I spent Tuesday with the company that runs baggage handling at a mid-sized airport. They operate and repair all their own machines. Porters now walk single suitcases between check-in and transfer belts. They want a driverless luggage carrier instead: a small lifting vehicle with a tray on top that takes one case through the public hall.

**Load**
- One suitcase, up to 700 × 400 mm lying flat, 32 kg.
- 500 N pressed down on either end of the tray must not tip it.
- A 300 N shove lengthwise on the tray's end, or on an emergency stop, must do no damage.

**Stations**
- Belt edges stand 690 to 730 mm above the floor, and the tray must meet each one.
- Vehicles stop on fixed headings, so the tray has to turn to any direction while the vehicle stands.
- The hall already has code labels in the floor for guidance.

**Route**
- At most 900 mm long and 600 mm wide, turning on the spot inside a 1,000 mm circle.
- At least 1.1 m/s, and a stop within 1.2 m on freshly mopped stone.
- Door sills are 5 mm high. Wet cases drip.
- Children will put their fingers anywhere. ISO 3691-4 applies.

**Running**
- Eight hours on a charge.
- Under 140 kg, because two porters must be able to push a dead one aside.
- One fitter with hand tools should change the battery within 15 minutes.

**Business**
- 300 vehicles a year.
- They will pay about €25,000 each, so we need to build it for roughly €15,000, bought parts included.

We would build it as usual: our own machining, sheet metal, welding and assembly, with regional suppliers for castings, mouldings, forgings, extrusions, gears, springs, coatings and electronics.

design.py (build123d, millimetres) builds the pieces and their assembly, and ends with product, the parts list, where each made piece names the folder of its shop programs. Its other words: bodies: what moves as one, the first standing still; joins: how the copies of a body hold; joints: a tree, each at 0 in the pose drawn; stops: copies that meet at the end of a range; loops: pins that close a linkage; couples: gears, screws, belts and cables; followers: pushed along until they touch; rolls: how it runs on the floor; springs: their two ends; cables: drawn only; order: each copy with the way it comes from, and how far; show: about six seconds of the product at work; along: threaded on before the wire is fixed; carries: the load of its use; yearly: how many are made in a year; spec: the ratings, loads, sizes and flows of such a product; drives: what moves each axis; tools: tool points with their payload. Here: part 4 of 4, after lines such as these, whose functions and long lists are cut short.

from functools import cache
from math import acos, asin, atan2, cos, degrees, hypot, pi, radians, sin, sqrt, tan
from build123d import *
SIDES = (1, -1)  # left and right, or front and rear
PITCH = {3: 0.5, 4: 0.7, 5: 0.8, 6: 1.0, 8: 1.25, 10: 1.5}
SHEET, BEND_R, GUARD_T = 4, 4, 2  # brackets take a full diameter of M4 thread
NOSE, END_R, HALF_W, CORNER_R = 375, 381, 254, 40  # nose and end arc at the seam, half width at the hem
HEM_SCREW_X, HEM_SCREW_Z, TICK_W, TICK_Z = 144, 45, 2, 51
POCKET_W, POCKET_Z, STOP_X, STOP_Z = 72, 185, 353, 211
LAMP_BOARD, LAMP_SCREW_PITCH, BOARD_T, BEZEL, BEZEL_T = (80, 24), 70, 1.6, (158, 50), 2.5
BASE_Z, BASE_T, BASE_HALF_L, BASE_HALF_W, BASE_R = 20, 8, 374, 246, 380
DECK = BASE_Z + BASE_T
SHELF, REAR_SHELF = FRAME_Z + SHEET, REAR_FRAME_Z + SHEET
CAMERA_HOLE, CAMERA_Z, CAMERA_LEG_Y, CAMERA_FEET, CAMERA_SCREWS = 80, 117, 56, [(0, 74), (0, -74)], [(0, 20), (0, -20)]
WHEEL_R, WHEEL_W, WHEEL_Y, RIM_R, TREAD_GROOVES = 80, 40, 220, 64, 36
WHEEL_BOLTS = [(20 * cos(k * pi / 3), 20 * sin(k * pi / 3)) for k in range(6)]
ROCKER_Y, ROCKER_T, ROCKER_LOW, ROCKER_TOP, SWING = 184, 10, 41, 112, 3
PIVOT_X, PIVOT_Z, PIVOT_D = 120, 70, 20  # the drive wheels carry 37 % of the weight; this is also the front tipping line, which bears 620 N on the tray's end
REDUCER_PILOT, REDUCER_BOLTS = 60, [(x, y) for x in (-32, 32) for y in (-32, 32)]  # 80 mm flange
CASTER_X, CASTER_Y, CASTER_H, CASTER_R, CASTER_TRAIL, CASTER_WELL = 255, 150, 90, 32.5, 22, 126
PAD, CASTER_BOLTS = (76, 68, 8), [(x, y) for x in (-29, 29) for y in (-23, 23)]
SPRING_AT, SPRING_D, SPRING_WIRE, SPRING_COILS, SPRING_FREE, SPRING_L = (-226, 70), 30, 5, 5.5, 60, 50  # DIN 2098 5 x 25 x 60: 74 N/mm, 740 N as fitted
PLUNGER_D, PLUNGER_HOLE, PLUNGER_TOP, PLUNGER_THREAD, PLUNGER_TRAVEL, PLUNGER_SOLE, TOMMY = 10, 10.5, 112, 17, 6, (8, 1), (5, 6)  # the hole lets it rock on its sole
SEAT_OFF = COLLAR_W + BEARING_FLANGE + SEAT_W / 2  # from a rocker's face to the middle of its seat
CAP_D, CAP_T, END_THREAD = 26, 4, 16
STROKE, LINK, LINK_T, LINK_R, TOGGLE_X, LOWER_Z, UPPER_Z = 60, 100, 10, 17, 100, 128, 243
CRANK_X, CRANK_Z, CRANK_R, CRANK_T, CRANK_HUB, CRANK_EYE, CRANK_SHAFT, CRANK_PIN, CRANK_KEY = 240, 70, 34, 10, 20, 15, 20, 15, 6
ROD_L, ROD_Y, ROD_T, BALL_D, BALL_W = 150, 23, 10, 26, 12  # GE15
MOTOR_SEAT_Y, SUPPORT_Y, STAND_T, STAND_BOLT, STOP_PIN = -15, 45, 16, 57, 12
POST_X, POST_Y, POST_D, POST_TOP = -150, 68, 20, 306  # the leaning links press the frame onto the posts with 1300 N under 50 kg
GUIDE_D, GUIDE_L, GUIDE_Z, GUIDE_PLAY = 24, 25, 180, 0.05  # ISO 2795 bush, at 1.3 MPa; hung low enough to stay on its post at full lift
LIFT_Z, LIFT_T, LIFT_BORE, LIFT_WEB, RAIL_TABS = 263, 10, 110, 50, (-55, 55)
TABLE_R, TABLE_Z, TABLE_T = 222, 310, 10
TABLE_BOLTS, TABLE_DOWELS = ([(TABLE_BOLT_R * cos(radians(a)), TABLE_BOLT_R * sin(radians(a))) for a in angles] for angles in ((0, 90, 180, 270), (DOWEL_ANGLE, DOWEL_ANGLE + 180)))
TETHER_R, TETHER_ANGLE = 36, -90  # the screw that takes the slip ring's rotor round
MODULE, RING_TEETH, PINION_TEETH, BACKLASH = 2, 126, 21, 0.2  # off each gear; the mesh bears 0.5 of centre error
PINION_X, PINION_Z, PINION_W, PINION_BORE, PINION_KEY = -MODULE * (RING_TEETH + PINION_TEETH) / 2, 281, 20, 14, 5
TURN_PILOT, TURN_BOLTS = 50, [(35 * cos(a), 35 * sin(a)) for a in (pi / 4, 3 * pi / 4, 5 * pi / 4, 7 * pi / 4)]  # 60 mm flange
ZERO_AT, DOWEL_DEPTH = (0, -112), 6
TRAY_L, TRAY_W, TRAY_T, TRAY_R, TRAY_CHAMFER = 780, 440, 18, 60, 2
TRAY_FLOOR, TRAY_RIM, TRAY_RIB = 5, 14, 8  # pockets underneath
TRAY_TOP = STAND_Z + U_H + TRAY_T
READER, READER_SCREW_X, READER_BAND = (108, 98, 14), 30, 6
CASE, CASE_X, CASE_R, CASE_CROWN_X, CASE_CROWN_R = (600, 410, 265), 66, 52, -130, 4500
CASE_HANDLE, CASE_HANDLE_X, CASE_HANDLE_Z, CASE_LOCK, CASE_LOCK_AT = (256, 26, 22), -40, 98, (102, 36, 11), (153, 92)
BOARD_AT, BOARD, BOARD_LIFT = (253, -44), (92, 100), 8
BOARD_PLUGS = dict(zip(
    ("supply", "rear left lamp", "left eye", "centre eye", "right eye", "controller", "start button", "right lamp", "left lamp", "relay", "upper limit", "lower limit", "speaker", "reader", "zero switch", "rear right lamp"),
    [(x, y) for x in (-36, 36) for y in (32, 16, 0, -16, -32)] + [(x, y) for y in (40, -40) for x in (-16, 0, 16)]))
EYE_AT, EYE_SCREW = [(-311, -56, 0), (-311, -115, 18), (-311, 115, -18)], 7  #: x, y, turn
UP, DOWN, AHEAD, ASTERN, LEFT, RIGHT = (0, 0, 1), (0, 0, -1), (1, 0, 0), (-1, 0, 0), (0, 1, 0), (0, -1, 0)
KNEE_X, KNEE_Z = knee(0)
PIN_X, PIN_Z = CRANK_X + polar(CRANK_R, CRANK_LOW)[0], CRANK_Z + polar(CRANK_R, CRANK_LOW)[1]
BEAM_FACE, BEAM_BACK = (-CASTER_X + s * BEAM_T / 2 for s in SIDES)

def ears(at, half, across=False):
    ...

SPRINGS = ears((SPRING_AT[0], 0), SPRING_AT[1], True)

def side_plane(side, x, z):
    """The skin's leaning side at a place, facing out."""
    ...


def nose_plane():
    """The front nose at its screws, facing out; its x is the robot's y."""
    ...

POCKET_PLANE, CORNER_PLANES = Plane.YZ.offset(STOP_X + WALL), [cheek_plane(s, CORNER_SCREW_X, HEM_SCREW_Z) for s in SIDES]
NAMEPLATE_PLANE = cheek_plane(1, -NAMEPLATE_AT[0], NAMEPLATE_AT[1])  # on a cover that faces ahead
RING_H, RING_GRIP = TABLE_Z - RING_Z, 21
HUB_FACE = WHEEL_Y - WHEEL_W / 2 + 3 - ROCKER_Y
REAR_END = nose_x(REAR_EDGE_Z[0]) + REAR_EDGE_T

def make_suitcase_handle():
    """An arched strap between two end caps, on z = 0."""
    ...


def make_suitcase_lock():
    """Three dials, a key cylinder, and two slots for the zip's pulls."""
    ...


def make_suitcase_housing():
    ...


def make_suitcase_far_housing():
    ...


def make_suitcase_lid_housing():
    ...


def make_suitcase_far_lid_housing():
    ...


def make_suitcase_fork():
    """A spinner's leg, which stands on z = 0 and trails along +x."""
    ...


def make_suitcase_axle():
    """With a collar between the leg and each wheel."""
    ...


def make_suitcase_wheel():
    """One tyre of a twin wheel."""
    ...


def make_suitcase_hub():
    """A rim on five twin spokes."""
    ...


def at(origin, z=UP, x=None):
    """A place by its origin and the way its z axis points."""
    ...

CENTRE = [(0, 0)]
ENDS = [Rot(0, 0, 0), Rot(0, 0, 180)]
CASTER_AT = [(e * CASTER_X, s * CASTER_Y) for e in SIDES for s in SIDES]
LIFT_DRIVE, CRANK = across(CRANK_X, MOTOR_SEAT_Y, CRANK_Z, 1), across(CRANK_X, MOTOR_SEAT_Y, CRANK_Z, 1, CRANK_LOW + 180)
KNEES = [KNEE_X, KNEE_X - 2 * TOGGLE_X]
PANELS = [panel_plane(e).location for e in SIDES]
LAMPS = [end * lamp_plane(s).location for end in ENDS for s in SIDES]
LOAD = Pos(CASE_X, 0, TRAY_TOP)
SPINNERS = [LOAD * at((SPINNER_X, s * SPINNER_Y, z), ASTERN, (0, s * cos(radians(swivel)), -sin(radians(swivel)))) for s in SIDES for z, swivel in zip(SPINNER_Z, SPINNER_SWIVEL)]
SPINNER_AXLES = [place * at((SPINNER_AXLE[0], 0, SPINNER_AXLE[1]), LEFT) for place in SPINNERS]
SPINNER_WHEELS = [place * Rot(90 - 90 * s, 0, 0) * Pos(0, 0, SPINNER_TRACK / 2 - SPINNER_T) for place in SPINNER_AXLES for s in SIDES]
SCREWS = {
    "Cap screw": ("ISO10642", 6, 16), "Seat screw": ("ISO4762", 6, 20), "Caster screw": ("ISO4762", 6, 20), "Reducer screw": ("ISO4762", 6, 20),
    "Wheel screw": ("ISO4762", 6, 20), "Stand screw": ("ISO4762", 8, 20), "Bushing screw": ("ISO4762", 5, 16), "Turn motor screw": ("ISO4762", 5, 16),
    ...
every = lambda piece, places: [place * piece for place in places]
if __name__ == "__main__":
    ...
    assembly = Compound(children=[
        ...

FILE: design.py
        *every(make_suitcase_handle(), [LOAD * at((CASE_HANDLE_X, -CASE[1] / 2, CASE_HANDLE_Z), RIGHT), LOAD * at((CASE[0] / 2, 0, CASE_HANDLE_Z), AHEAD)]),  # Suitcase handle
        LOAD * at((CASE_LOCK_AT[0], -CASE[1] / 2, CASE_LOCK_AT[1]), RIGHT) * make_suitcase_lock(),  # Suitcase lock-1
        LOAD * make_suitcase_housing(),  # Suitcase housing-1
        LOAD * make_suitcase_far_housing(),  # Suitcase far housing-1
        LOAD * make_suitcase_lid_housing(),  # Suitcase lid housing-1
        LOAD * make_suitcase_far_lid_housing(),  # Suitcase far lid housing-1
        *every(make_suitcase_fork(), SPINNERS),  # Suitcase fork
        *every(make_suitcase_axle(), SPINNER_AXLES),  # Suitcase axle
        *every(make_suitcase_hub(), SPINNER_WHEELS),  # Suitcase hub
        *every(make_suitcase_wheel(), SPINNER_WHEELS),  # Suitcase wheel
    ])


# ---------------------------------------------------------------- product

def n(name, first=1, last=None):
    """Names of copies, from first to last."""
    return [f"{name}-{k}" for k in range(first, (last or first) + 1)]


def made(material, finish, **more):
    return {"material": material, "finish": finish, **more}


def bought(name, finish, grams, material="steel", threads=(), **more):
    return {"bought": name, "finish": finish, "material": material, "grams": grams, **({"threads": list(threads)} if threads else {}), **more}


def thread(d, points, z0, z1, male=False, pitch=None):
    return [{"male": male, "d": d, "pitch": pitch or PITCH[d], "from": [x, y, z0], "to": [x, y, z1]} for x, y in points]


def put(copies, way, travel=150):
    return {"put": copies, "from": list(way), "travel": travel}


def neg(way):
    return tuple(-v for v in way)


def group(name, *steps):
    return {"group": name, "steps": list(steps)}

def cap(k, way):
    """An end cap and its screw."""
    return [put(n("End cap", k), way, 8), put(n("Cap screw", k), way, 20)]


def bearing(k):
    return n("Bearing inner", k) + n("Bearing outer", k)


def caster(k):
    return n("Caster plate", k) + n("Caster fork", k) + n("Caster wheels", k)


def caster_steps(k):
    return [put(caster(k), DOWN), put(n("Caster nut", 4 * k - 3, 4 * k - 2), ASTERN, 20), put(n("Caster nut", 4 * k - 1, 4 * k), AHEAD, 20), put(n("Caster screw", 4 * k - 3, 4 * k), UP, 30)]


def seat_steps(k, out, end_cap):
    """A seat with its bearings goes onto the beam's pin; out points from the seat to the beam."""
    name = f"seat {k}"
    return [
        group(name, {"put": n("Pivot seat", k)}, put(bearing(2 * k - 1), out, 20), put(n("Pivot sleeve", k), neg(out), 40), put(bearing(2 * k), neg(out), 20)),
        put([f"@{name}"], neg(out), 50), *cap(end_cap, neg(out)),
    ]


def plunger_steps(k):
    """The nut starts on the free spring, and draws it up to its preload."""
    return [group(f"plunger {k}", {"put": n("Plunger", k)}, put(n("Beam spring", k), UP, 90)), put([f"@plunger {k}"], DOWN, 40), put(n("Plunger nut", k), UP, 20)]


def rocker_steps(k, out):
    return [
        group(f"rocker {k}", {"put": n("Rocker", k)}, put(n("Caster pad", k), neg(out)), *caster_steps(k),
              put(n("Pivot pin", k), neg(out), 30), *cap(2 * k - 1, out),
              group(f"rocker seat {k}", {"put": n("Rocker seat", k)}, put(n("Rocker bush", 2 * k - 1), out, 20), put(n("Rocker bush", 2 * k), neg(out), 20)),
              put([f"@rocker seat {k}"], neg(out), 50), *cap(2 * k, neg(out)),
              put(n("Wheel reducer", k) + n("Wheel motor", k) + n("Wheel output", k), neg(out), 100), put(n("Reducer screw", 4 * k - 3, 4 * k), neg(out), 30),
              put(n("Wheel hub", k) + n("Tyre", k), out, 50), put(n("Wheel screw", 6 * k - 5, 6 * k), out, 50)),
        put([f"@rocker {k}"], UP, 200),
    ]


def yoke(k):
    return n("Link", 2 * k - 1, 2 * k) + (n("Lower tube", k) if k < 3 else n("Upper tube", k - 2)) + n("Bush", 4 * k - 3, 4 * k)


def yoke_steps(k):
    left, right, tube = yoke(k)[:3]
    return [group(f"yoke {k}", {"put": [tube]}, put([left], LEFT, 20), put([right], RIGHT, 20), put(n("Bush", 4 * k - 3, 4 * k - 2), LEFT, 20), put(n("Bush", 4 * k - 1, 4 * k), RIGHT, 20)), put([f"@yoke {k}"], UP, 200)]


def normal(place):
    return tuple(round(v, 5) for v in Plane(place).z_dir)


def lamp_steps(k):
    """A bezel with its board, glued into an end cover."""
    back = neg(normal(LAMPS[k - 1]))
    return [
        group(f"lamp board {k}", {"put": n("Lamp board", k)}, put(n("Green LED", 2 * k - 1, 2 * k), neg(back), 20)),
        put(n("Lamp bezel", k), back, 30), put([f"@lamp board {k}"], back, 30), put(n("Lamp screw", 2 * k - 1, 2 * k), back, 20),
    ]


def cover_steps(k, out):
    """An end cover is held 150 out while its leads are plugged in, slides in under the shell, and comes off again with its six screws."""
    first, facing = 6 * k - 1, lambda plane: normal(ENDS[k - 1] * plane.location)
    rear = [put(n("Safety edge"), out, 30), put(n("Nameplate"), facing(NAMEPLATE_PLANE), 10), put(n("Rivet", 1, 4), facing(NAMEPLATE_PLANE), 10)]
    return [
        group(f"cover {k}", {"put": [COVERS[k - 1]]}, *lamp_steps(2 * k - 1), *lamp_steps(2 * k), *(rear if k == 2 else [])), put([f"@cover {k}"], out, 300),
        put(n("Skin screw", first, first + 1), facing(nose_plane()), 20), put(n("Skin screw", first + 2, first + 3), out, 30),
        *[put(n("Skin screw", first + 4 + j), facing(plane), 20) for j, plane in enumerate(CORNER_PLANES)],
    ]


def stop_group(k, bracket, out):
    return group(f"stop {k}", {"put": n(bracket)}, put(n("Stop button", k) + n("Service socket", k), out, 40), put(n("Panel nut", k) + n("Panel nut", k + 2), neg(out), 40))


def panel_steps(k, plate, buttons, nuts):
    """A panel's four screws pass through the shell into the flange under it, and so hold the deck."""
    out = normal(PANELS[k - 1])
    return [group(f"panel {k}", {"put": n(plate)}, put(buttons, out, 40), put(nuts, neg(out), 40)), put([f"@panel {k}"], out, 50), put(n("Panel screw", 4 * k - 3, 4 * k), out, 20)]


def u_steps(k, out):
    return group(f"frame {k}", {"put": n("U frame", k)}, put(n("Frame liner", k), neg(out), 10), put(n("Liner screw", 10 * k - 9, 10 * k), neg(out), 15), put(n("Foot bar", k), neg(out), 10), put(n("Bar screw", 2 * k - 1, 2 * k), out, 45))


def hinge(name, base, moves, origin, axis, **more):
    return {"name": name, "type": "hinge", "on": base, "moves": moves, "at": list(origin), "axis": list(axis), **more}


def pin(a, b, x, z, y=0):
    return {"between": [a, b], "at": [x, y, z], "axis": list(LEFT)}


ALLOY, STEEL, BRIGHT = "aluminium 6061-T6", "structural steel S355", "hardened shaft steel"
CORNERS = ["front left", "front right", "rear left", "rear right"]
CARRIERS = ["left rocker", "right rocker", "caster beam", "caster beam"]
PADS, COVERS = n("Caster pad", 1, 2) + n("Beam pad", 1, 2), n("End cover") + n("Rear cover")
WHEEL_UNIT = "right-angle servo gearmotor 48 V 200 W 3000 rpm, reducer 20:1 (planetary input 4:1, hypoid output 5:1), 24 V brake, encoder, IP54"
LIFT_UNIT = "right-angle servo gearmotor 48 V 400 W 3000 rpm, reducer 100:1 (planetary input 10:1, hypoid output 10:1), 24 V brake, absolute encoder"
TURN_UNIT = "planetary servo gearmotor 48 V 100 W 3000 rpm, reducer 50:1, 24 V brake, encoder"
SLIP_RING_NAME = "capsule slip ring 22 mm with flange, tether and M8 plugs, 8 ways 2 A"
CASTER_UNIT, WHEEL_NAME, RING_NAME = "twin-wheel swivel caster 65 mm, 100 kg", "drive wheel 160 x 40, polyurethane 92 Shore A on an aluminium hub", "four-point slewing ring bearing 256 x 114 x 38, sealed, module 2, 126 teeth"
BEARING_NAME, BALL_NAME, CHARGER, CASE_NAME = "flanged ball bearing F6904-2RS 20 x 37 x 9", "spherical plain bearing GE15", "charging contact block 60 V 20 A with blocking diode", "hard suitcase 24 inch, 600 x 410 x 265"
STEM = thread(22, CENTRE, -1, -14, True, 1)
CHAIN_NAME, CHAIN = "earthing drag chain DIN 5685 2.5 x 14, 10 links between two lugs", n("Chain lug") + n("Earthing chain") + n("Chain lug", 2)
# the suitcase's parts: how many, grams
CASE_PARTS = {"zip": (1, 150), "slider": (2, 5), "corner": (1, 20), "far corner": (1, 20), "trolley": (1, 400), "grip": (1, 30), "button": (1, 10), "handle": (2, 50), "lock": (1, 40),
              "housing": (1, 20), "far housing": (1, 20), "lid housing": (1, 20), "far lid housing": (1, 20), "fork": (4, 30), "axle": (4, 10), "hub": (8, 15), "wheel": (8, 15)}
CASE_FINISH = {"slider": "chrome", "grip": "aluminium", "hub": "#c8c8c8 plastic", "axle": "#e0a020 plastic"}
SUITCASE = n("Suitcase") + [copy for part, (count, _) in CASE_PARTS.items() for copy in n(f"Suitcase {part}", 1, count)]

MADE = {
    "Shell": made("ABS", "#e9e7e4 plastic"), "End cover": made("ABS", "black plastic"), "Rear cover": made("ABS", "black plastic"), "Lamp bezel": made("ABS", "black plastic"),
    "Gear cover": made("ABS", "black plastic"), "Guide sleeve": made(ALLOY, "aluminium"),
    "Button panel": made("steel DC01", "black paint"), "Rear panel": made("steel DC01", "black paint"), "Nameplate": made("aluminium 5052-H32", "aluminium"),
    "Turntable": made(ALLOY, "black paint"), "U frame": made(ALLOY, "aluminium"), "Frame liner": made("aluminium 5052-H32", "aluminium"),
    "Foot bar": made(ALLOY, "aluminium"), "Apron": made(ALLOY, "aluminium"), "Tray": made(ALLOY, "aluminium"),
    **{name: made(STEEL, "black paint") for name in ("Base plate", "Chassis wall", "Guide bridge", "Rocker", "Caster beam", "Caster pad", "Beam pad", "Lift rail")},
    "Lift frame": made(STEEL, "black paint", threads=thread(8, [ZERO_AT], 0, LIFT_T, pitch=1)),
    **{name: made(STEEL, "zinc steel") for name in ("Link", "Lower tube", "Upper tube", "Tie rod", "Push rod", "Crank web")},
    **{name: made("mild steel S235", "black paint") for name in ("Front frame", "Rear frame", "Battery frame", "Camera bracket", "Hem bracket", "Corner bracket", "Nose bracket", "Stop bracket", "Rear stop bracket", "Cable tray", "Window guard", "Slot guard")},
    **{name: made(ALLOY, "aluminium") for name in ("Rocker seat", "Pivot seat", "Motor seat", "Support seat")},
    **{name: made(BRIGHT, "steel") for name in ("Lower shaft", "Knee shaft", "Upper shaft", "Guide post", "Crank pin", "Stop pin")},
    "Pivot pin": made("alloy steel 42CrMo4", "blackened steel"), "Pinion": made("case-hardening steel 16MnCr5", "blackened steel"),
    "Pivot sleeve": made("free-cutting steel 11SMnPb30", "blackened steel"), "End cap": made("free-cutting steel 11SMnPb30", "zinc steel"),
    "Beam pin": made("alloy steel 42CrMo4", "blackened steel"), "Beam spring": made("spring steel", "blackened steel"), "Groove cover": made("aluminium 5052-H32", "aluminium"),
    "Plunger": made("free-cutting steel 11SMnPb30", "zinc steel", threads=thread(PLUNGER_D, CENTRE, PLUNGER_TOP - DECK, PLUNGER_TOP - DECK - PLUNGER_THREAD, True)),
    "IO board": made("FR4", "green plastic"), "Lamp board": made("FR4", "green plastic"),
}

BOUGHT = {
    **{name: {"bought": f"{kind} M{d}x{length}"} for name, (kind, d, length) in SCREWS.items()},
    **{name: {"bought": "{} M{}x{}".format(*SCREWS[name]), "finish": "stainless steel"} for name in ("Panel screw", "Apron screw", "Bar screw", "Liner screw", "Tray screw")},
    "Skin screw": bought("flanged button head screw ISO 7380-2 M4 x 8", "stainless steel", 1.5, "stainless steel", thread(4, CENTRE, 0, -8, True)),
    "Lamp screw": {"bought": "TAPPING 2.9x9.5"}, "Set screw": {"bought": "ISO4026 M5x6"}, "Post screw": {"bought": "ISO4026 M5x12"}, "Ring dowel": {"bought": "ISO2338 6x16"},
    "Switch nut": {"bought": "ISO4035 M8x1"}, "Seat dowel": {"bought": "ISO2338 6x16"}, "Table dowel": {"bought": "ISO2338 6x16"}, "Caster nut": {"bought": "ISO7040 M6"}, "Plunger nut": {"bought": "ISO7040 M10"},
    "Rivet": bought("grooved pin with round head ISO 8746 3 x 5", "stainless steel", 0.5, "stainless steel"),
    "Grommet": bought("rubber grommet for a 25 hole in 4 mm sheet", "black rubber", 3, "rubber"),
    "Slip ring stator": bought(SLIP_RING_NAME, "black plastic", 25, "PC"),
    "Slip ring rotor": bought(SLIP_RING_NAME, "black plastic", 20, "PC", thread(3, [(TETHER_R, 0)], RING_H, RING_H - 5)),
    "Crank key": bought("parallel key DIN 6885 A 6x6x32", "steel", 9), "Pinion key": bought("parallel key DIN 6885 A 5x5x16", "steel", 3),
    "Board spacer": bought("hexagon spacer M3 x 8, male-female", "brass", 2, "brass", thread(3, CENTRE, 0, -SHEET, True) + thread(3, CENTRE, BOARD_LIFT, BOARD_LIFT - 6)),
    "Panel nut": bought("panel nut M22 x 1", "steel", 6, threads=thread(22, CENTRE, 0, 4, pitch=1)),
    "Buffer": bought("rubber buffer 16 x 10 with M5 stud", "black rubber", 5, "rubber", thread(5, CENTRE, 0, -BASE_T, True)),
    "Bush": bought("flanged sintered bronze bush 16 x 20 x 12", "bronze", 13, "bronze"),
    "Rocker bush": bought("flanged sintered bronze bush 20 x 24 x 16, oil-filled", "bronze", 17, "bronze"),
    "Bearing inner": bought(BEARING_NAME, "steel", 14), "Bearing outer": bought(BEARING_NAME, "steel", 26),
    "Ball inner": bought(BALL_NAME, "steel", 14), "Ball outer": bought(BALL_NAME, "blackened steel", 13),
    "Guide bush": bought("sintered bronze bush ISO 2795 20 x 24 x 25, oil-filled", "bronze", 23, "bronze"),
    "Ring inner": bought(RING_NAME, "steel", 2500), "Ring outer": bought(RING_NAME, "blackened steel", 4900, threads=thread(6, TABLE_BOLTS, RING_H, RING_H - END_THREAD)),
    "Wheel reducer": bought(WHEEL_UNIT, "aluminium", 1700), "Wheel motor": bought(WHEEL_UNIT, "black paint", 1400),
    "Wheel output": bought(WHEEL_UNIT, "steel", 500, threads=thread(6, WHEEL_BOLTS, HUB_FACE, HUB_FACE - 12)),
    "Lift reducer": bought(LIFT_UNIT, "aluminium", 2500, threads=thread(6, REDUCER_BOLTS, 0, -14)), "Lift motor": bought(LIFT_UNIT, "black paint", 1800), "Lift output": bought(LIFT_UNIT, "steel", 300),
    "Turn reducer": bought(TURN_UNIT, "aluminium", 900, threads=thread(5, TURN_BOLTS, 0, -12)), "Turn motor": bought(TURN_UNIT, "black paint", 700),
    "Turn output": bought(TURN_UNIT, "steel", 100, threads=thread(6, CENTRE, PINION_Z - LIFT_Z + PINION_W - 0.5, PINION_Z - LIFT_Z + PINION_W - 0.5 - END_THREAD)),
    "Wheel hub": bought(WHEEL_NAME, "aluminium", 620, "aluminium"), "Tyre": bought(WHEEL_NAME, "#8a7428 plastic", 330, "polyurethane"),
    "Caster plate": bought(CASTER_UNIT, "zinc steel", 270), "Caster fork": bought(CASTER_UNIT, "zinc steel", 330), "Caster wheels": bought(CASTER_UNIT, "#8a7428 plastic", 200, "polyurethane"),
    "Battery": bought("lithium iron phosphate battery pack 48 V 20 Ah, with 40 A fuse, protection board and thermistor, IP65", "#1c2430 paint", 11000),
    "Fuse block": bought("fuse block 58 V: 30 A drives, 5 A converter", "dark grey plastic", 120, "PBT"),
    "Contactor": bought("DC contactor 48 V 50 A, 24 V coil, with mirror contact", "dark grey plastic", 330, "PBT"),
    "Precharge unit": bought("precharge relay with 22 ohm 25 W resistor, 24 V coil", "dark grey plastic", 60, "PBT"),
    "Safety relay": bought("configurable safety relay 24 V 4 W, PL e: two-channel stop, scanner, 8k2 edge and encoder inputs, safe outputs 2 A with off-delay", "yellow plastic", 300, "PA6"),
    "Strip socket": bought("M8 socket block, one port, with screw foot", "black plastic", 15, "PA6"),
    "Servo drive": bought("servo drive 48 V 12 A, 30 A peak, CANopen, with safe stop 1, two-channel safe torque off and 24 V logic supply", "dark grey paint", 330, "aluminium"),
    "Controller": bought("navigation controller 24 V 15 W with fleet radio and two antennas", "#30343a paint", 650, "aluminium"),
    "Converter": bought("DC converter 48 V to 24 V 120 W", "aluminium", 300, "aluminium"),
    "Inertial unit": bought("inertial sensor unit 24 V 1 W", "red paint", 45, "aluminium"),
    "Braking resistor": bought("braking resistor 10 ohm 60 W, aluminium clad", "aluminium", 110, "aluminium"),
    "Speaker": bought("signal speaker 24 V 2 W with built-in amplifier", "black plastic", 90, "ABS"),
    "Code camera": bought("floor code camera with ring light 24 V 5 W", "#30343a paint", 220, "aluminium", thread(4, CAMERA_SCREWS, 0, -8)),
    "Laser scanner": bought("safety laser scanner 24 V 4 W, PL d, 190 degrees, protective field 3 m, two OSSD outputs, with foot", "black plastic", 650, "PC"),
    "Photo eye": bought("diffuse photoelectric sensor 24 V 0.5 W", "black plastic", 20, "PBT", thread(3, ears((0, 0), EYE_SCREW, True), 0, -7)),
    "Proximity switch": bought("inductive proximity sensor M8 x 1, range 2 mm, 24 V 0.2 W", "steel", 12, threads=thread(8, CENTRE, 0, 27, True, 1)),
    "Charging block": bought(CHARGER, "black plastic", 220, "PA6"), "Charging pad": bought(CHARGER, "copper", 10, "copper"),
    "Stop button": bought("emergency stop button 22 mm, two break contacts 24 V", "red plastic", 35, "PA6", STEM),
    "Reset button": bought("ring-lit push button 22 mm 24 V, amber", "#e0b020 plastic", 30, "PA6", STEM),
    "Start button": bought("ring-lit push button 22 mm 24 V, green", "#58d8a0 plastic", 30, "PA6", STEM),
    "Release switch": bought("key switch 22 mm 24 V, two make contacts", "black plastic", 45, "PA6", STEM),
    "Main switch": bought("latching main switch 22 mm, square cap, 60 V 3 A", "black plastic", 35, "PA6", STEM),
    "Service socket": bought("panel socket RJ45, 22 mm", "black plastic", 20, "PA6", STEM),
    "Green LED": bought("LED 10 mm green 20 mA", "#20ff70 plastic", 1, "epoxy"),
    "Safety edge": bought("self-adhesive hollow safety edge 25 x 36, curved, 24 mm overtravel, 24 V, 8k2 end resistor, M8 plug", "black rubber", 190, "rubber"),
    "Trip ring": bought("self-adhesive hollow safety edge ring 442 x 400 x 18, 10 mm overtravel, 24 V, 8k2 end resistor, M8 plug", "black rubber", 240, "rubber"),
    "Card reader": bought("RFID card reader 24 V 2 W, CAN", "white plastic", 130, "ABS", thread(4, ears((0, 0), READER_SCREW_X), 0, 8)),
    "Earthing chain": bought(CHAIN_NAME, "steel", 16), "Chain lug": bought(CHAIN_NAME, "steel", 2.5),
    "Suitcase": bought(CASE_NAME, "#35b4dc plastic", 3300, "ABS", prop=True),
    **{f"Suitcase {part}": bought(CASE_NAME, CASE_FINISH.get(part, "black plastic"), grams, "ABS", prop=True) for part, (_, grams) in CASE_PARTS.items()},
}


def journal(k):
    """What turns with the pin in a pivot seat."""
    return n("Pivot sleeve", k) + n("Bearing inner", 2 * k - 1, 2 * k)


def caster_mount(k):
    return [PADS[k - 1]] + n("Caster plate", k) + n("Caster screw", 4 * k - 3, 4 * k) + n("Caster nut", 4 * k - 3, 4 * k)


def caps(first, last=None):
    return n("End cap", first, last) + n("Cap screw", first, last)


def plug(name):
    return BOARD_AT[0] + BOARD_PLUGS[name][0], BOARD_AT[1] + BOARD_PLUGS[name][1], SHELF + BOARD_LIFT + BOARD_T


def lead(d, *way, finish="black rubber"):
    """A sheathed cable through corners, which it rounds at three diameters; a body's name holds for the corners after it."""
    body, corners = "chassis", []
    for item in way:
        body, corners = (item, corners) if isinstance(item, str) else (body, corners + [(body, Vector(item))])
    ways = [(b - a).normalized() for (_, a), (_, b) in zip(corners, corners[1:])]
    points = [(*corners[0], ways[0])]
    for (body, corner), a, b in zip(corners[1:], ways, ways[1:]):
        back = 3 * d * tan(radians(a.get_angle(b)) / 2)
        points += [(body, corner - a * back, a), (body, corner + b * back, b)]
    points.append((*corners[-1], ways[-1]))
    kept = [p for p, after in zip(points, points[1:]) if (after[1] - p[1]).length > 1.5] + points[-1:]
    return {"d": d, "finish": finish, "through": [[body, [round(v, 1) for v in spot], [round(v, 3) for v in way]] for body, spot, way in kept]}


# The harness: every cable has its return in the same sheath, is tied to the trays, guards and frames, and ends in a keyed plug
# 48 V, 40 A fuse in the battery: 2 x 6 mm2 to the fuse block; the main switch wakes the battery's own switch, and the rear contacts charge it at 14 A.
# 48 V, 30 A fuse: contactor, then 2 x 4 mm2 to the turntable and left wheel drives, and to the lift and right wheel drives. The resistor brakes this bus.
#   The precharge unit fills the drives through 22 ohm (2.4 A) for 0.5 s before the contactor closes.
# 24 V, 3.6 A of the converter's 5 A: 1.5 A over a 3 A fuse on the IO board to controller, reader, sensors, lamps and speaker; 2.1 A to the safety relay,
#   which feeds the scanner, the four brakes, both coils and the drives' logic. The logic stays up in a stop, so that no axis loses its count.
# 3.3 V, 0.5 A: regulator on the IO board, for its processor and CAN transceiver.
# Wheel motors (5 A, 15 A peak), lift motor (12 A, limited to 7 A), turntable motor (3 A, 6 A peak): each has its own drive, with a power cable and
#   an encoder cable, and a brake cable of its own from the safety relay. The drives hang on the controller's CAN bus.
# Safety relay, inputs: both stop buttons and the scanner's protective field on two channels each; the rear edge and the trip ring on two-wire
#   inputs that watch their 8k2 end resistors; the contactor's mirror contact; the amber reset button; the brake release.
# Safety relay, outputs: every stop is of category 1 (IEC 60204-1). The drives ramp down under the relay's watch; at rest, or at once if a ramp isn't kept, it
#   cuts the feed of every brake. Only 0.1 s later, when the brakes have shut, it takes both torque-off channels from every drive and drops the contactor, so the
#   lift never hangs free; this works with the contactor welded. Each torque-off cable also carries the stop signal and the logic supply, and brings back the
#   drive's encoder signal and its request to open the brake. A signal contact goes to the IO board.
#   Ahead, 1.26 m/s takes 0.98 m. The protective field reaches 1.5 m, with allowances for wear, the scanner's tolerance and a foot under its plane, and shrinks
#   with the speed that the relay measures. At a station it follows the station's outline, and the last 50 mm go at 0.015 m/s, which takes 2.4 mm.
#   Astern and in docking the relay allows 0.1 m/s: 20 mm of the rear edge's 24 of overtravel. The dock's contact tongue reaches over the edge.
#   The lift, from 30 mm/s at 0.5 m/s2, takes 5.4 mm of the trip ring's 10.
# Letting go: while the amber button is held, a pressed trip ring still lets the lift rise, and a pressed rear edge lets the wheels creep away from it.
#   The key switch in the rear panel opens the wheel and turntable brakes with all torque off, and 50 N then roll the vehicle; it parks at 10 % of charge,
#   which is left for this.
# Slip ring, 8 ways: four for the reader, and two pairs in parallel for the trip ring. Leads from the lift frame hang in loops, whose chassis end lies
#   half a stroke above their other end. The rear edge's tail and the lamps' leads have loops for an end cover that is held 150 out.
# Lift limits, turntable zero, green start button: IO board inputs. Four lamp boards, speaker: its outputs. Reader: its CAN bus.
# Code camera, inertial unit, scanner's data, both service sockets, battery data: ports of the controller. There is no fan.
CABLES = [
    # 48 V
    lead(9, (-323, 68, 180), (-323, 68, 256), (-229, 68, 256), (-229, 132, 256), (-175, 132, 256), (-175, 132, 152), (173, 132, 152), (173, 132, 208), (229, 132, 208), (229, 132, 180), finish="red rubber"),  # battery
    lead(7, (-335, -30, 64), (-335, -82, 64), (-286, -82, 64), (-286, -82, 106), (-328, -82, 106), (-328, -82, 150)),  # charging contacts
    lead(7, (273, 132, 180), (273, 132, 224), (229, 104, 224), (229, 104, 200), finish="red rubber"),  # fuse block to contactor
    lead(7, (281, 108, 200), (281, 108, 264), (281, 156, 264), (281, 156, 240), finish="red rubber"),  # bus left
    lead(7, (269, 156, 240), (269, 156, 262), (285, 196, 262), (285, 196, 240), finish="red rubber"),  # bus link left
    lead(7, (265, 100, 200), (265, 100, 276), (221, 100, 276), (221, -156, 276), (281, -156, 276), (281, -156, 240), finish="red rubber"),  # bus right
    lead(7, (269, -156, 240), (269, -156, 262), (285, -196, 262), (285, -196, 240), finish="red rubber"),  # bus link right
    lead(4, (257, 108, 200), (257, 108, 216), (257, 136, 216), (313, 136, 216), (313, 136, 180), finish="red rubber"),  # precharge, across the contact
    lead(5, (141, 80, 46), (141, 80, 76), (197, 80, 76), (197, 164, 76), (197, 164, 256), (237, 164, 256), (237, 164, 240), finish="red rubber"),  # braking resistor
    lead(5, (253, 136, 180), (253, 136, 212), (217, 136, 212), (217, 96, 212), (217, 96, 156), (181, 96, 156), (181, 96, 92), (-79, 96, 92), (-79, 64, 92), (-79, 64, 60), finish="red rubber"),  # converter in
    # motors
    lead(7, (137, -62, 108), (137, -96, 108), (185, -96, 108), (185, -140, 108), (185, -140, 264), (229, -160, 264), (229, -160, 240)),  # lift motor
    lead(5, (45, -62, 104), (45, -84, 104), (45, -84, 72), (153, -84, 72), (153, -140, 72), (153, -140, 268), (153, -188, 268), (245, -188, 268), (245, -156, 268), (245, -156, 240)),  # lift encoder
    lead(6, "left rocker", (-123, 180, 92), (-123, 180, 156), "chassis", (-63, 172, 156), (185, 172, 156), (185, 172, 260), (229, 192, 260), (229, 192, 240)),  # left wheel motor
    lead(5, "left rocker", (-171, 180, 92), (-171, 180, 156), "chassis", (-63, 148, 156), (213, 148, 156), (213, 196, 156), (213, 196, 256), (245, 196, 256), (245, 196, 240)),  # left wheel encoder
    lead(6, "right rocker", (-123, -180, 92), (-123, -180, 156), "chassis", (-63, -172, 156), (185, -172, 156), (185, -172, 260), (229, -192, 260), (229, -192, 240)),  # right wheel motor
    lead(5, "right rocker", (-171, -180, 92), (-171, -180, 156), "chassis", (-63, -148, 156), (213, -148, 156), (213, -196, 156), (213, -196, 256), (245, -196, 256), (245, -196, 240)),  # right wheel encoder
    lead(5, "lift frame", (-172, 8, 180), (-172, 40, 180), (-172, 112, 198), "chassis", (-95, 180, 228), (169, 180, 228), (197, 152, 228), (197, 152, 260), (229, 160, 260), (229, 160, 240)),  # turntable motor
    lead(5, "lift frame", (-172, 8, 140), (-172, 40, 140), (-172, 112, 174), "chassis", (-95, 180, 204), (157, 180, 204), (157, 124, 204), (245, 124, 204), (245, 124, 256), (245, 156, 256), (245, 156, 240)),  # turntable encoder
    # stop circuit: outputs
    lead(4, "left rocker", (-147, 180, 92), (-147, 180, 156), "chassis", (-63, 160, 156), (181, 160, 156), (181, 160, 240), (181, 80, 240), (225, 80, 240), (225, 80, 228)),  # left wheel brake
    lead(4, "right rocker", (-147, -180, 92), (-147, -180, 156), "chassis", (-63, -160, 156), (201, -160, 156), (201, -160, 244), (201, 48, 244), (225, 48, 244), (225, 48, 228)),  # right wheel brake
    lead(4, (73, -62, 104), (73, -88, 104), (73, -88, 80), (181, -88, 80), (181, -88, 152), (181, -120, 152), (181, -120, 248), (181, 48, 248), (233, 48, 248), (233, 48, 228)),  # lift brake
    lead(4, "lift frame", (-172, 8, 160), (-172, 40, 160), (-172, 112, 186), "chassis", (-95, 180, 216), (177, 180, 216), (177, 180, 244), (177, 80, 244), (233, 80, 244), (233, 80, 228)),  # turntable brake
    lead(4, (253, 80, 228), (253, 80, 252), (253, 188, 252), (253, 188, 240)),  # torque off, left wheel
    lead(4, (245, 80, 228), (245, 80, 264), (221, 80, 264), (221, 164, 264), (249, 164, 264), (249, 164, 240)),  # torque off, turntable
    lead(4, (245, 48, 228), (245, 48, 256), (213, 48, 256), (213, -164, 256), (249, -164, 256), (249, -164, 240)),  # torque off, lift
    lead(4, (253, 48, 228), (253, 48, 252), (253, -188, 252), (253, -188, 240)),  # torque off, right wheel
    lead(3.5, (284, 104, 172), (297, 104, 172), (297, 104, 244), (297, 80, 244), (273, 80, 244), (273, 80, 228)),  # contactor coil
    lead(3.5, (313, 112, 180), (313, 112, 240), (313, 80, 240), (281, 80, 240), (281, 80, 228)),  # precharge coil
    lead(4, (261, 48, 228), (261, 48, 244), (261, -76, 244), (261, -76, 160), (289, -76, 160), plug("relay")),  # safety relay to IO board
    # stop circuit: supply and inputs
    lead(5, (-79, 16, 60), (-79, 16, 100), (-79, 96, 100), (169, 96, 100), (169, 140, 100), (169, 140, 274), (245, 140, 284), (245, 68, 284), (245, 68, 228)),  # converter to safety relay
    lead(4, (323, 0, 212), (281, 0, 212), (281, 0, 244), (281, 68, 244), (281, 68, 228)),  # front stop
    lead(4, (-331, 9, 212), (-331, 40, 212), (-331, 40, 264), (-296, 68, 264), (-239, 68, 264), (-239, 120, 264), (-183, 120, 264), (-183, 120, 148), (165, 120, 148), (165, 120, 268), (225, 120, 268), (225, 56, 268), (225, 56, 228)),  # rear stop
    lead(4, (313, 40, 72), (313, 64, 72), (313, 64, 44), (197, 64, 44), (197, 64, 240), (197, 32, 240), (281, 32, 240), (281, 56, 240), (281, 56, 228)),  # scanner's protective field
    lead(3.5, (-380, -70, 32), (-353, -70, 32), (-353, -70, 84), (-329, -164, 84), (-329, -164, 60), (-337, -100, 60), (-337, -100, 46)),  # rear edge's tail
    lead(3.5, (-329, -100, 36), (-307, -100, 36), (-274, -55, 36), (-274, -55, 117), (-258, -34, 117), (-208, -34, 117), (-190, -32, 104), (197, -32, 104), (197, -32, 256), (197, 68, 256), (233, 68, 256), (233, 68, 228)),  # rear edge's socket; like the eyes' leads, it crosses over the beam tied under the rear frame
    lead(3, "turntable", (-205, 22, 310), (-200, 22, 315.2), (-56, 22, 315.2), (-45, 22, 302), (-28, 42, 284), (28, 42, 284), (46, 6, 302), (10.5, 6, 302)),  # trip ring to slip ring
    lead(3, "lift frame", (4, 4, 246), (4, 4, 222), (20, 124, 222), "chassis", (105, 180, 252), (181, 180, 252), (181, 68, 252), (225, 68, 252), (225, 68, 228)),  # slip ring to safety relay
    lead(3.5, (305, -72, 265.5), (305, -72, 240), (305, 48, 240), (281, 48, 240), (281, 48, 228)),  # reset button
    lead(3.5, (-303, 0, 265.5), (-303, 0, 248), (-303, 40, 248), (-278, 64, 264), (-235, 64, 264), (-235, 116, 264), (-183, 116, 264), (-183, 116, 148), (201, 116, 148), (201, 116, 260), (233, 116, 260), (233, 56, 260), (233, 56, 228)),  # brake release
    lead(3.5, (-323, 80, 180), (-323, 80, 264), (-280, 72, 264), (-243, 72, 264), (-243, 124, 264), (-183, 124, 264), (-183, 124, 148), (213, 124, 148), (213, 52, 148), (213, 52, 248), (305, 52, 248), (305, 0, 248), (305, 0, 265.5)),  # main switch
    # controller
    lead(4, (277, -104, 234), (277, -104, 248), (313, -104, 248), (313, -12, 248), (289, -12, 248), plug("controller")),  # controller to IO board
    lead(4, (257, -104, 234), (257, -104, 252), (257, 156, 252), (257, 156, 240)),  # CAN left
    lead(4, (261, 164, 240), (261, 164, 254), (261, 192, 254), (261, 192, 240)),  # CAN link left
    lead(4, (257, -116, 234), (257, -116, 252), (257, -156, 252), (257, -156, 240)),  # CAN right
    lead(4, (261, -164, 240), (261, -164, 254), (261, -192, 254), (261, -192, 240)),  # CAN link right
    lead(3.5, (-323, -80, 180), (-323, -80, 264), (-280, -72, 264), (-243, -72, 264), (-243, -124, 264), (-183, -124, 264), (-183, -124, 148), (185, -124, 148), (185, -124, 248), (185, -84, 248), (225, -84, 248), (225, -108, 248), (225, -108, 234)),  # battery CAN
    lead(4, (29, -12, 100), (193, -12, 100), (193, -12, 176), (233, -12, 176), (233, -12, 248), (233, -108, 248), (233, -108, 234)),  # code camera
    lead(3.5, (-87, -48, 44), (-87, -48, 100), (-87, -96, 100), (197, -96, 100), (197, -68, 100), (197, -68, 252), (197, -108, 252), (241, -108, 252), (241, -108, 234)),  # inertial unit
    lead(4, (313, -40, 72), (313, -88, 72), (197, -88, 72), (197, -116, 72), (197, -116, 260), (269, -116, 260), (269, -116, 234)),  # scanner's data
    lead(4, (323, 0, 164), (281, 0, 164), (281, -92, 164), (281, -92, 252), (281, -116, 252), (281, -116, 234)),  # front socket
    lead(4, (-331, -9, 164), (-331, -40, 164), (-331, -40, 264), (-290, -64, 264), (-235, -64, 264), (-235, -116, 264), (-183, -116, 264), (-183, -116, 148), (173, -116, 148), (173, -116, 172), (173, -148, 172), (173, -148, 248), (249, -148, 248), (249, -108, 248), (249, -108, 234)),  # rear socket
    # IO board
    lead(5, (-79, 40, 60), (-79, 40, 76), (185, 40, 76), (185, 0, 76), (185, 0, 164), (185, -48, 164), (249, -48, 164), (249, -12, 164), (217, -12, 164), plug("supply")),  # converter out
    lead(3.5, "turntable", (0, -216, 635), (0, -185, 635), (-130, 1, 630), (-169, 1, 630), (-169, 19, 315.2), (-56, 18.2, 315.2), (-45, 18.2, 302), (-26, 34, 290), (24, 34, 290), (38, 0, 298), (12, 0, 298)),  # card reader to slip ring
    lead(3.5, "lift frame", (4, -4, 246), (4, -4, 218), (20, -124, 218), "chassis", (105, -180, 248), (209, -180, 248), (209, -180, 168), (209, -84, 168), (237, -84, 168), plug("reader")),  # slip ring to IO board
    lead(3.5, "lift frame", (0, -112, 246.5), (0, -112, 230), (-60, -136, 230), "chassis", (29, -180, 260), (185, -180, 260), (185, -60, 260), (229, -60, 260), (229, -60, 168), (253, -60, 168), (253, -84, 168), plug("zero switch")),  # zero switch
    lead(3.5, (274, 74.5, 67), (273, 88, 68), (193, 88, 68), (193, -4, 68), (193, -4, 160), (253, -4, 160), plug("lower limit")),  # lower limit
    lead(3.5, (248, 74.5, 103), (249, 88, 104), (193, 88, 104), (193, 36, 104), (193, 36, 160), (237, 36, 160), (237, -4, 160), plug("upper limit")),  # upper limit
    lead(3.5, (-303, -56, 108), (-292, -56, 108), (-282, -28, 117), (-192, -28, 117), (-192, -28, 64), (-192, -84, 64), (185, -84, 64), (185, -84, 160), (185, -60, 160), (217, -60, 160), plug("centre eye")),  # centre eye
    lead(3.5, (-307, -116, 100), (-307, -116, 84), (-300, -70, 84), (-272, -66, 84), (-272, -66, 117), (-254, -41, 117), (-200, -41, 117), (-200, -41, 32), (-191, -84, 32), (-191, -112, 32), (193, -112, 32), (193, -112, 160), (193, -76, 160), (217, -76, 160), plug("right eye")),  # right eye
    lead(3.5, (-307, 116, 100), (-307, 116, 84), (-300, 70, 84), (-272, 66, 84), (-272, 66, 117), (-254, 41, 117), (-195, 41, 117), (-195, 41, 52), (-195, 92, 52), (193, 92, 52), (193, -16, 52), (193, -16, 160), (193, -44, 160), (217, -44, 160), plug("left eye")),  # left eye
    lead(3.5, (335, 138.5, 220), (322, 133, 220), (333, 133, 150), (337, 64, 150), (337, 64, 232), (337, -60, 232), (337, -60, 160), (289, -60, 160), plug("left lamp")),  # left lamp
    lead(3.5, (335, -138.5, 220), (322, -133, 220), (333, -133, 150), (337, -64, 150), (337, -64, 232), (337, -88, 232), (289, -88, 232), (289, -44, 232), plug("right lamp")),  # right lamp
    lead(3.5, (-335, 138.5, 220), (-322, 133, 220), (-337, 140, 140), (-339, 96, 140), (-339, 96, 256), (-339, -56, 256), (-290, -64, 256), (-235, -64, 256), (-235, -128, 256), (-183, -128, 256), (-183, -128, 148), (189, -128, 148), (189, -128, 212), (189, -28, 212), (217, -28, 212), plug("rear left lamp")),  # rear left lamp
    lead(3.5, (-335, -138.5, 220), (-322, -133, 220), (-337, -140, 140), (-339, -96, 140), (-339, -96, 256), (-285, -72, 256), (-243, -72, 256), (-243, -132, 256), (-183, -132, 256), (-183, -132, 148), (213, -132, 148), (213, -132, 172), (213, -84, 172), (269, -84, 172), plug("rear right lamp")),  # rear right lamp
    lead(3.5, (109, 20, 55), (109, 20, 68), (189, 20, 68), (189, -4, 68), (189, -4, 164), (269, -4, 164), plug("speaker")),  # speaker
    lead(3.5, (305, 72, 265.5), (305, 72, 232), (265, 72, 232), (265, -28, 232), (289, -28, 232), plug("start button")),  # start button
]

product = {
    "name": "Luggage carrying robot",
    "yearly": 300,
    "pieces": {**{name: {"folder": name.lower().replace(" ", "_"), **piece} for name, piece in MADE.items()}, **BOUGHT},
    "bodies": {
        "chassis": n("Base plate"),
        **{CARRIERS[k - 1]: n("Rocker", k) + n("Pivot pin", k) + caps(2 * k - 1, 2 * k) + caster_mount(k) + n("Wheel reducer", k) + n("Wheel motor", k) + n("Reducer screw", 4 * k - 3, 4 * k) for k in (1, 2)},
        "caster beam": n("Caster beam") + n("Beam pin") + journal(1) + journal(2) + caps(5, 6) + caster_mount(3) + caster_mount(4),
        **{f"{side} plunger": n("Plunger", k) + n("Plunger nut", k) + n("Beam spring", k) for k, side in ((1, "left"), (2, "right"))},
        **{f"{side} wheel": n("Tyre", k) + n("Wheel hub", k) + n("Wheel output", k) + n("Wheel screw", 6 * k - 5, 6 * k) for k, side in ((1, "left"), (2, "right"))},
        **{f"{corner} fork": n("Caster fork", k + 1) for k, corner in enumerate(CORNERS)},
        **{f"{corner} caster": n("Caster wheels", k + 1) for k, corner in enumerate(CORNERS)},
        "crank": n("Crank web", 1, 2) + n("Lift output") + n("Crank key") + n("Set screw", 1, 2) + n("Crank pin") + n("Ball inner") + caps(19, 20) + n("Bearing inner", 5),
        "push rod": n("Push rod") + n("Ball outer") + n("Bush", 17),
        "front lower links": yoke(1), "rear lower links": yoke(2), "front upper links": yoke(3), "rear upper links": yoke(4),
        "knees": n("Knee shaft", 1, 2) + n("Tie rod", 1, 2) + caps(11, 14),
        "lift frame": n("Lift frame") + n("Lift rail", 1, 2) + n("Upper shaft", 1, 2) + caps(15, 18) + n("Guide bush", 1, 2) + n("Bushing screw", 1, 8) + n("Turn reducer") + n("Turn motor")
        + n("Turn motor screw", 1, 4) + n("Ring inner") + n("Ring dowel", 1, 2) + n("Ring screw", 1, 8) + n("Proximity switch", 3) + n("Switch nut", 3)
        + n("Guide sleeve", 1, 2) + n("Gear cover") + n("Gear cover screw", 1, 4) + n("Slip ring stator") + n("Unit screw", 25, 27),
        "pinion": n("Pinion") + n("Turn output") + n("Pinion key") + caps(21),
        "turntable": n("Turntable") + n("Ring outer") + n("Table screw", 1, 4) + n("Table dowel", 1, 2) + n("U frame", 1, 2) + n("Frame liner", 1, 2) + n("Liner screw", 1, 20) + n("Foot bar", 1, 2) + n("Bar screw", 1, 8)
        + n("Apron", 1, 2) + n("Apron screw", 1, 8) + n("Card reader") + n("Reader screw", 1, 2) + n("Tray") + n("Tray screw", 1, 6) + n("Trip ring")
        + n("Groove cover") + n("Groove screw", 1, 2) + n("Slip ring rotor") + n("Tether screw") + SUITCASE,
    },
    "joins": [
        # MAG fillet welds
        *[[wall, other, "weld"] for wall in n("Chassis wall", 1, 2) for other in ("Base plate-1", "Guide bridge-1")],
        *[[pad, carrier, "weld"] for pad, carrier in zip(PADS, n("Rocker", 1, 2) + 2 * n("Caster beam"))],
        *[[link, yoke(k)[2], "weld"] for k in (1, 2, 3, 4) for link in yoke(k)[:2]],
        *[[rail, "Lift frame-1", "weld"] for rail in n("Lift rail", 1, 2)],
        *[[f"Bush-{k}", f"Link-{(k + 1) // 2}", "press"] for k in range(1, 17)], ["Bush-17", "Push rod-1", "press"], ["Ball outer-1", "Push rod-1", "press"],
        *[[f"Bearing outer-{k}", f"Pivot seat-{(k + 1) // 2}", "press"] for k in range(1, 5)], ["Bearing outer-5", "Support seat-1", "press"], ["Beam pin-1", "Caster beam-1", "press"],
        *[[f"Rocker bush-{k}", f"Rocker seat-{(k + 1) // 2}", "press"] for k in range(1, 5)], *[[pin, "Ring inner-1", "press"] for pin in n("Ring dowel", 1, 2)],
        *[[stop, "Support seat-1", "press"] for stop in n("Stop pin", 1, 2)], *[[pin, "Base plate-1", "press"] for pin in n("Seat dowel", 1, 10)],
        *[[f"Guide bush-{k}", f"Guide sleeve-{k}", "press"] for k in (1, 2)], *[[pin, "Ring outer-1", "press"] for pin in n("Table dowel", 1, 2)],
        ["Grommet-1", "Front frame-1", "snap"], *[[grommet, "Battery frame-1", "snap"] for grommet in n("Grommet", 2, 3)],
        # methacrylate adhesive inside the covers; the edge and the trip ring are self-adhesive
        *[[bezel, COVERS[k - 1], "glue"] for k in (1, 2) for bezel in n("Lamp bezel", 2 * k - 1, 2 * k)], ["Safety edge-1", "Rear cover-1", "glue"],
        ["Trip ring-1", "Turntable-1", "glue"], *[[rivet, "Rear cover-1", "press"] for rivet in n("Rivet", 1, 4)],
        *[[f"Green LED-{k}", f"Lamp board-{(k + 1) // 2}", "solder"] for k in range(1, 9)],
        *[[link, last, "linked"] for last, link in zip(CHAIN, CHAIN[1:])], ["Suitcase-1", "Tray-1", "rests"],
    ],

    "joints": [
        {"name": "lift", "type": "slide", "on": "chassis", "moves": "lift frame", "at": [POST_X, POST_Y, GUIDE_Z + GUIDE_L / 2], "axis": list(UP), "range": [0, STROKE]},
        hinge("turntable", "lift frame", "turntable", (0, 0, TABLE_Z - RING_H / 2), UP),  # endless, over the slip ring
        hinge("pinion", "lift frame", "pinion", (PINION_X, 0, LIFT_Z), UP),
        # crank and links don't turn all round: the lift's stroke swings the crank 82 degrees between its stop pins
        hinge("crank", "chassis", "crank", (CRANK_X, MOTOR_SEAT_Y, CRANK_Z), RIGHT),
        hinge("crank pin", "crank", "push rod", (PIN_X, ROD_Y, PIN_Z), LEFT),
        *[hinge(f"{end} lower pivot", "chassis", f"{end} lower links", (e * TOGGLE_X, 0, LOWER_Z), RIGHT) for end, e in zip(("front", "rear"), SIDES)],
        hinge("knee", "front lower links", "knees", (KNEE_X, 0, KNEE_Z), LEFT),
        *[hinge(f"{end} upper knee", "knees", f"{end} upper links", (x, 0, KNEE_Z), LEFT) for end, x in zip(("front", "rear"), KNEES)],
        # the rockers and the beam are passive: only an uneven floor swings them
        *[hinge(f"{side} rocker", "chassis", f"{side} rocker", (PIVOT_X, s * (ROCKER_Y - SEAT_OFF), PIVOT_Z), LEFT, range=[-SWING, SWING]) for side, s in zip(("left", "right"), SIDES)],
        hinge("caster beam", "chassis", "caster beam", (BEAM_FACE + SEAT_OFF, 0, PIVOT_Z), AHEAD, range=[-SWING, SWING]),
        *[{"name": f"{side} plunger", "type": "slide", "on": "caster beam", "moves": f"{side} plunger", "at": [*spot, CASTER_H + PAD[2] / 2], "axis": list(UP), "range": [0, PLUNGER_TRAVEL]}
          for side, spot in zip(("left", "right"), SPRINGS)],
        *[hinge(f"{side} wheel", f"{side} rocker", f"{side} wheel", (0, s * ROCKER_Y, WHEEL_R), LEFT) for side, s in zip(("left", "right"), SIDES)],
        *[hinge(f"{corner} swivel", carrier, f"{corner} fork", (x, y, CASTER_H - 10), UP) for corner, carrier, (x, y) in zip(CORNERS, CARRIERS, CASTER_AT)],
        *[hinge(f"{corner} caster", f"{corner} fork", f"{corner} caster", (x - CASTER_TRAIL, y, CASTER_R), LEFT) for corner, (x, y) in zip(CORNERS, CASTER_AT)],
    ],
    "loops": [
        pin("push rod", "knees", KNEE_X, KNEE_Z, ROD_Y), pin("rear lower links", "knees", KNEES[1], KNEE_Z),
        pin("front upper links", "lift frame", TOGGLE_X, UPPER_Z), pin("rear upper links", "lift frame", -TOGGLE_X, UPPER_Z),
    ],
    "couples": [{"follows": "pinion", "drive": "turntable", "ratio": -RING_TEETH / PINION_TEETH, "between": ["Pinion-1", "Ring outer-1"]}],
    "followers": [{"joint": f"{side} plunger", "between": [f"Plunger-{k}", "Base plate-1"], "toward": -1} for k, side in ((1, "left"), (2, "right"))],
    "springs": [{"copy": f"Beam spring-{k + 1}", "from": [f"{side} plunger", [*SPRINGS[k], CASTER_H - SPRING_L]], "to": ["caster beam", [*SPRINGS[k], CASTER_H]]} for k, side in enumerate(("left", "right"))],
    "stops": [
        {"joint": "lift", "at": 0, "between": ["Crank web-2", "Stop pin-1"]}, {"joint": "lift", "at": STROKE, "between": ["Crank web-2", "Stop pin-2"]},
        *[{"joint": f"{side} rocker", "at": e * SWING, "between": [f"Rocker-{k}", f"Buffer-{2 * k - (e > 0)}"]} for k, side in ((1, "left"), (2, "right")) for e in SIDES],
        *[{"joint": "caster beam", "at": e * SWING, "between": ["Caster beam-1", f"Buffer-{5 + (e > 0)}"]} for e in SIDES],
        *[{"joint": f"{side} plunger", "at": end, "between": [f"{part}-{k}", f"Beam pad-{k}"]} for k, side in ((1, "left"), (2, "right")) for end, part in ((0, "Plunger nut"), (PLUNGER_TRAVEL, "Plunger"))],
    ],
    # wheels: 0.64 N m x 20 x 0.9; turntable: 0.32 N m x 50 x 6 x 0.85, and its 0.32 N m brake holds 96 N m
    # lift: of 1.27 N m x 100 x 0.8, the drive's current limit lets 60 N m onto key and stop pins; the crank lifts 47 mm a radian at most
    "drives": [
        *[{"joint": f"{side} wheel", "by": [f"Wheel reducer-{k}", f"Wheel output-{k}"], "rated": 11, "peak": 33, "speed": 900, "brake": True} for k, side in ((1, "left"), (2, "right"))],
        # the motor turns the crank, and is rated here by the least force that this gives on the slide
        {"joint": "lift", "by": ["Lift reducer-1", "Lift output-1"], "rated": 1270, "peak": 1270, "speed": 30, "brake": True},
        {"joint": "turntable", "by": ["Turn reducer-1", "Turn output-1"], "rated": 80, "peak": 160, "speed": 60, "brake": True},
    ],
    "tools": [{"on": "Tray-1", "at": [0, 0, TRAY_TOP], "payload_kg": 32}],
    "rolls": {"along": list(AHEAD), "wheels": [["left wheel", "Tyre-1"], ["right wheel", "Tyre-2"], *[[f"{corner} caster", f"Caster wheels-{k + 1}"] for k, corner in enumerate(CORNERS)]]},
    "carries": [{"on": ["Tray-1"], "newtons": 500}],
    "cables": CABLES,
    "order": [
        {"put": n("Base plate")},
        group("walls", {"put": n("Guide bridge")}, put(n("Chassis wall", 1), LEFT, 20), put(n("Chassis wall", 2), RIGHT, 20)), put(["@walls"], UP),
        put(n("Buffer", 1, 6) + n("Seat dowel", 1, 10), UP, 20), put(CHAIN, DOWN, 20), put(n("Chain screw", 1, 2), DOWN, 20),
        # dowels set the beam's front seat; the aft one takes its place from the pin, and is tightened last
        group("beam", {"put": n("Caster beam")}, put(n("Beam pad", 1, 2), DOWN), put(n("Beam pin"), AHEAD, 70), *caster_steps(3), *caster_steps(4), *plunger_steps(1), *plunger_steps(2),
              *seat_steps(1, ASTERN, 5), *seat_steps(2, AHEAD, 6)), put(["@beam"], UP, 200),
        *rocker_steps(1, LEFT), *rocker_steps(2, RIGHT), put(n("Seat screw", 1, 16), UP),
        put(n("Cable tray", 1, 2), UP), put(n("Unit screw", 15, 16), LEFT), put(n("Unit screw", 17, 18), RIGHT),
        group("camera", {"put": n("Camera bracket")}, put(n("Code camera"), DOWN), put(n("Unit screw", 13, 14), UP, 20)), put(["@camera"], UP), put(n("Bracket screw", 9, 10), UP),
        put(n("Converter") + n("Inertial unit") + n("Braking resistor") + n("Speaker"), UP), put(n("Unit screw", 1, 8), UP),
        group("rod", {"put": n("Push rod")}, put(n("Ball inner") + n("Ball outer"), LEFT, 20), put(n("Bush", 17), LEFT, 20), put(n("Crank pin"), LEFT, 40),
              put(n("Crank web", 1), RIGHT, 20), put(n("Crank web", 2), LEFT, 20), *cap(19, LEFT), *cap(20, RIGHT)),
        group("support", {"put": n("Support seat")}, put(bearing(5), LEFT, 20), put(n("Stop pin", 1, 2), RIGHT, 30), put(n("Proximity switch", 1, 2), LEFT, 30), put(n("Switch nut", 1, 2), LEFT, 30)),
        group("lift drive", {"put": n("Motor seat")}, put(n("Lift reducer") + n("Lift motor") + n("Lift output"), RIGHT, 100), put(n("Reducer screw", 9, 12), LEFT, 30),
              put(n("Crank key"), normal(CRANK * at((0, 0, 0), AHEAD)), 20), put(["@rod"], LEFT, 80), put(n("Set screw", 1, 2), normal(CRANK * at((0, 0, 0), AHEAD)), 15), put(["@support"], LEFT, 40)),
        put(["@lift drive"], UP, 200), put(n("Stand screw", 1, 4), UP),
        put(n("Guide post", 1, 2), UP), put(n("Post screw", 1, 2), AHEAD, 20),
        *yoke_steps(1), *yoke_steps(2), put(n("Lower shaft", 1, 2), LEFT, 300), *[step for k in (7, 8, 9, 10) for step in cap(k, LEFT if k % 2 else RIGHT)],
        *yoke_steps(3), *yoke_steps(4), put(n("Knee shaft", 1, 2), LEFT, 300), put(n("Tie rod", 1), LEFT, 20), put(n("Tie rod", 2), RIGHT, 20),
        *[step for k in (11, 12, 13, 14) for step in cap(k, LEFT if k % 2 else RIGHT)],
        # the slewing ring's four dowels are pressed in on the bench, with an anvil under the ring that takes them, so that the balls take no force
        group("ring", {"put": n("Ring outer") + n("Ring inner")}, put(n("Ring dowel", 1, 2), DOWN, 20), put(n("Table dowel", 1, 2), UP, 20)),
        group("top", {"put": n("Lift frame")}, put(n("Lift rail", 1, 2), DOWN, 30),
              *[group(f"guide {k}", {"put": n("Guide sleeve", k)}, put(n("Guide bush", k), DOWN, 30)) for k in (1, 2)], put(["@guide 1"], UP, 100), put(["@guide 2"], UP, 100), put(n("Bushing screw", 1, 8), UP, 30),
              put(n("Slip ring stator") + n("Slip ring rotor"), UP, 40), put(n("Unit screw", 25, 27), UP, 50),
              put(n("Turn reducer") + n("Turn motor") + n("Turn output"), DOWN, 60), put(n("Turn motor screw", 1, 4), UP, 30), put(n("Pinion key"), ASTERN, 20), put(n("Pinion"), UP, 30), *cap(21, UP),
              put(n("Proximity switch", 3), DOWN, 30), put(n("Switch nut", 3), DOWN, 30), put(n("Gear cover"), UP, 60), put(n("Gear cover screw", 1, 4), UP, 50),
              put(["@ring"], UP, 60), put(n("Ring screw", 1, 8), UP, 50)),
        put(["@top"], UP, 200), put(n("Upper shaft", 1, 2), LEFT, 300), *[step for k in (15, 16, 17, 18) for step in cap(k, LEFT if k % 2 else RIGHT)],
        put(n("Hem bracket", 1, 4) + n("Corner bracket", 1, 4) + n("Nose bracket", 1, 2), UP), put(n("Bracket screw", 11, 18) + n("Unit screw", 28, 31), UP),
        put(n("Laser scanner"), UP), put(n("Charging block") + n("Charging pad", 1, 2), UP), put(n("Nose foot screw", 1, 4), UP), put(n("Strip socket"), UP), put(n("Unit screw", 23, 24), UP),
        group("rear table", {"put": n("Rear frame")}, put(n("Photo eye", 1, 3), DOWN), put(n("Eye screw", 1, 6), UP, 20)), put(["@rear table"], UP, 320),
        group("front table", {"put": n("Front frame")}, put(n("Grommet"), UP, 20), put(n("Slot guard", 1, 2), DOWN, 20), put(n("Guard screw", 5, 8), DOWN, 20)),
        put(["@front table"], UP, 320), put(n("Bracket screw", 1, 8), UP),
        put(n("Servo drive", 1, 4) + n("Controller") + n("Safety relay") + n("Contactor") + n("Fuse block") + n("Precharge unit"), UP), put(n("Shelf screw", 1, 18), UP),
        put(n("Board spacer", 1, 4), UP, 20), put(n("IO board"), UP), put(n("Board screw", 1, 4), UP, 20),
        stop_group(1, "Stop bracket", AHEAD), put(["@stop 1"], AHEAD, 200), put(n("Unit screw", 9, 10), UP, 20),
        group("portal", {"put": n("Battery frame")}, put(n("Grommet", 2, 3), ASTERN, 20)), put(["@portal"], UP), put(n("Unit screw", 19, 22), UP, 20),
        put(n("Window guard", 1, 2), UP), put(n("Guard screw", 1, 2), LEFT, 20), put(n("Guard screw", 3, 4), RIGHT, 20),
        put(n("Shell"), UP, 320), *panel_steps(1, "Button panel", n("Reset button") + n("Start button") + n("Main switch"), n("Panel nut", 5, 7)),
        *[put(n("Skin screw", 2 - s, 3 - s), normal(side_plane(s, 0, HEM_SCREW_Z).location), 20) for s in SIDES], *cover_steps(1, AHEAD),
        # the stand is built and wired on the turntable, and the liner and the groove cover shut the leads in
        u_steps(1, AHEAD), u_steps(2, ASTERN), group("reader", {"put": n("Apron", 1)}, put(n("Card reader"), RIGHT, 20), put(n("Reader screw", 1, 2), LEFT, 30)),
        group("stand", {"put": n("Turntable")}, put(n("Trip ring"), DOWN, 20), put(["@frame 1"], UP, 30), put(["@frame 2"], UP, 30), put(n("Bar screw", 5, 8), UP, 50),
              put(["@reader"], RIGHT, 30), put(n("Apron", 2), LEFT, 30), put(n("Apron screw", 1, 4), RIGHT, 30), put(n("Apron screw", 5, 8), LEFT, 30),
              put(n("Groove cover"), DOWN, 30), put(n("Groove screw", 1, 2), DOWN, 30)),
        # its two plugs are mated while it hangs 60 over the ring; the tether is turned to its screw, and the leads' loops settle in the ring's bore as it comes down on the dowels
        put(["@stand"], UP, 60), put(n("Table screw", 1, 4) + n("Tether screw"), UP, 30),
        # the battery goes in last, from astern, and is changed the same way
        put(n("Battery"), ASTERN, 220), put(n("Battery screw", 1, 4), ASTERN, 20), stop_group(2, "Rear stop bracket", ASTERN), put(["@stop 2"], ASTERN, 80), put(n("Unit screw", 11, 12), UP, 20),
        *panel_steps(2, "Rear panel", n("Release switch"), n("Panel nut", 8)), *cover_steps(2, ASTERN),
        put(n("Tray"), UP, 30), put(n("Tray screw", 1, 6), UP, 40), put(SUITCASE, UP, 30),
    ],
    "show": [
        {"light": True, "seconds": 0.3}, {"move": {"roll": 500}, "seconds": 1.5}, {"move": {"lift": STROKE}, "seconds": 2}, {"move": {"turntable": 120}, "seconds": 2},
        {"move": {"lift": 0, "turntable": 0, "roll": 0}, "seconds": 2},
    ],
    "spec": {
        "size": [round(TRAY_L / 2 + REAR_END), 2 * HALF_W, None], "grams": 113000, "volts": 48, "watts": 1000, "run_hours": 8,
        "loads": [
            {"on": "Tray-1", "newtons": 500, "way": list(DOWN), "at": [TRAY_L / 2 - TRAY_RIM, 0, TRAY_TOP]},
            {"on": "Tray-1", "newtons": 300, "way": list(ASTERN), "at": [TRAY_L / 2, 0, TRAY_TOP - TRAY_T / 2]},
            {"on": "Stop bracket-1", "newtons": 300, "way": list(ASTERN), "at": [STOP_X, 0, STOP_Z]},
            {"on": "Rear stop bracket-1", "newtons": 300, "way": list(AHEAD), "at": [-STOP_X, 0, STOP_Z]},
        ],
    },
}
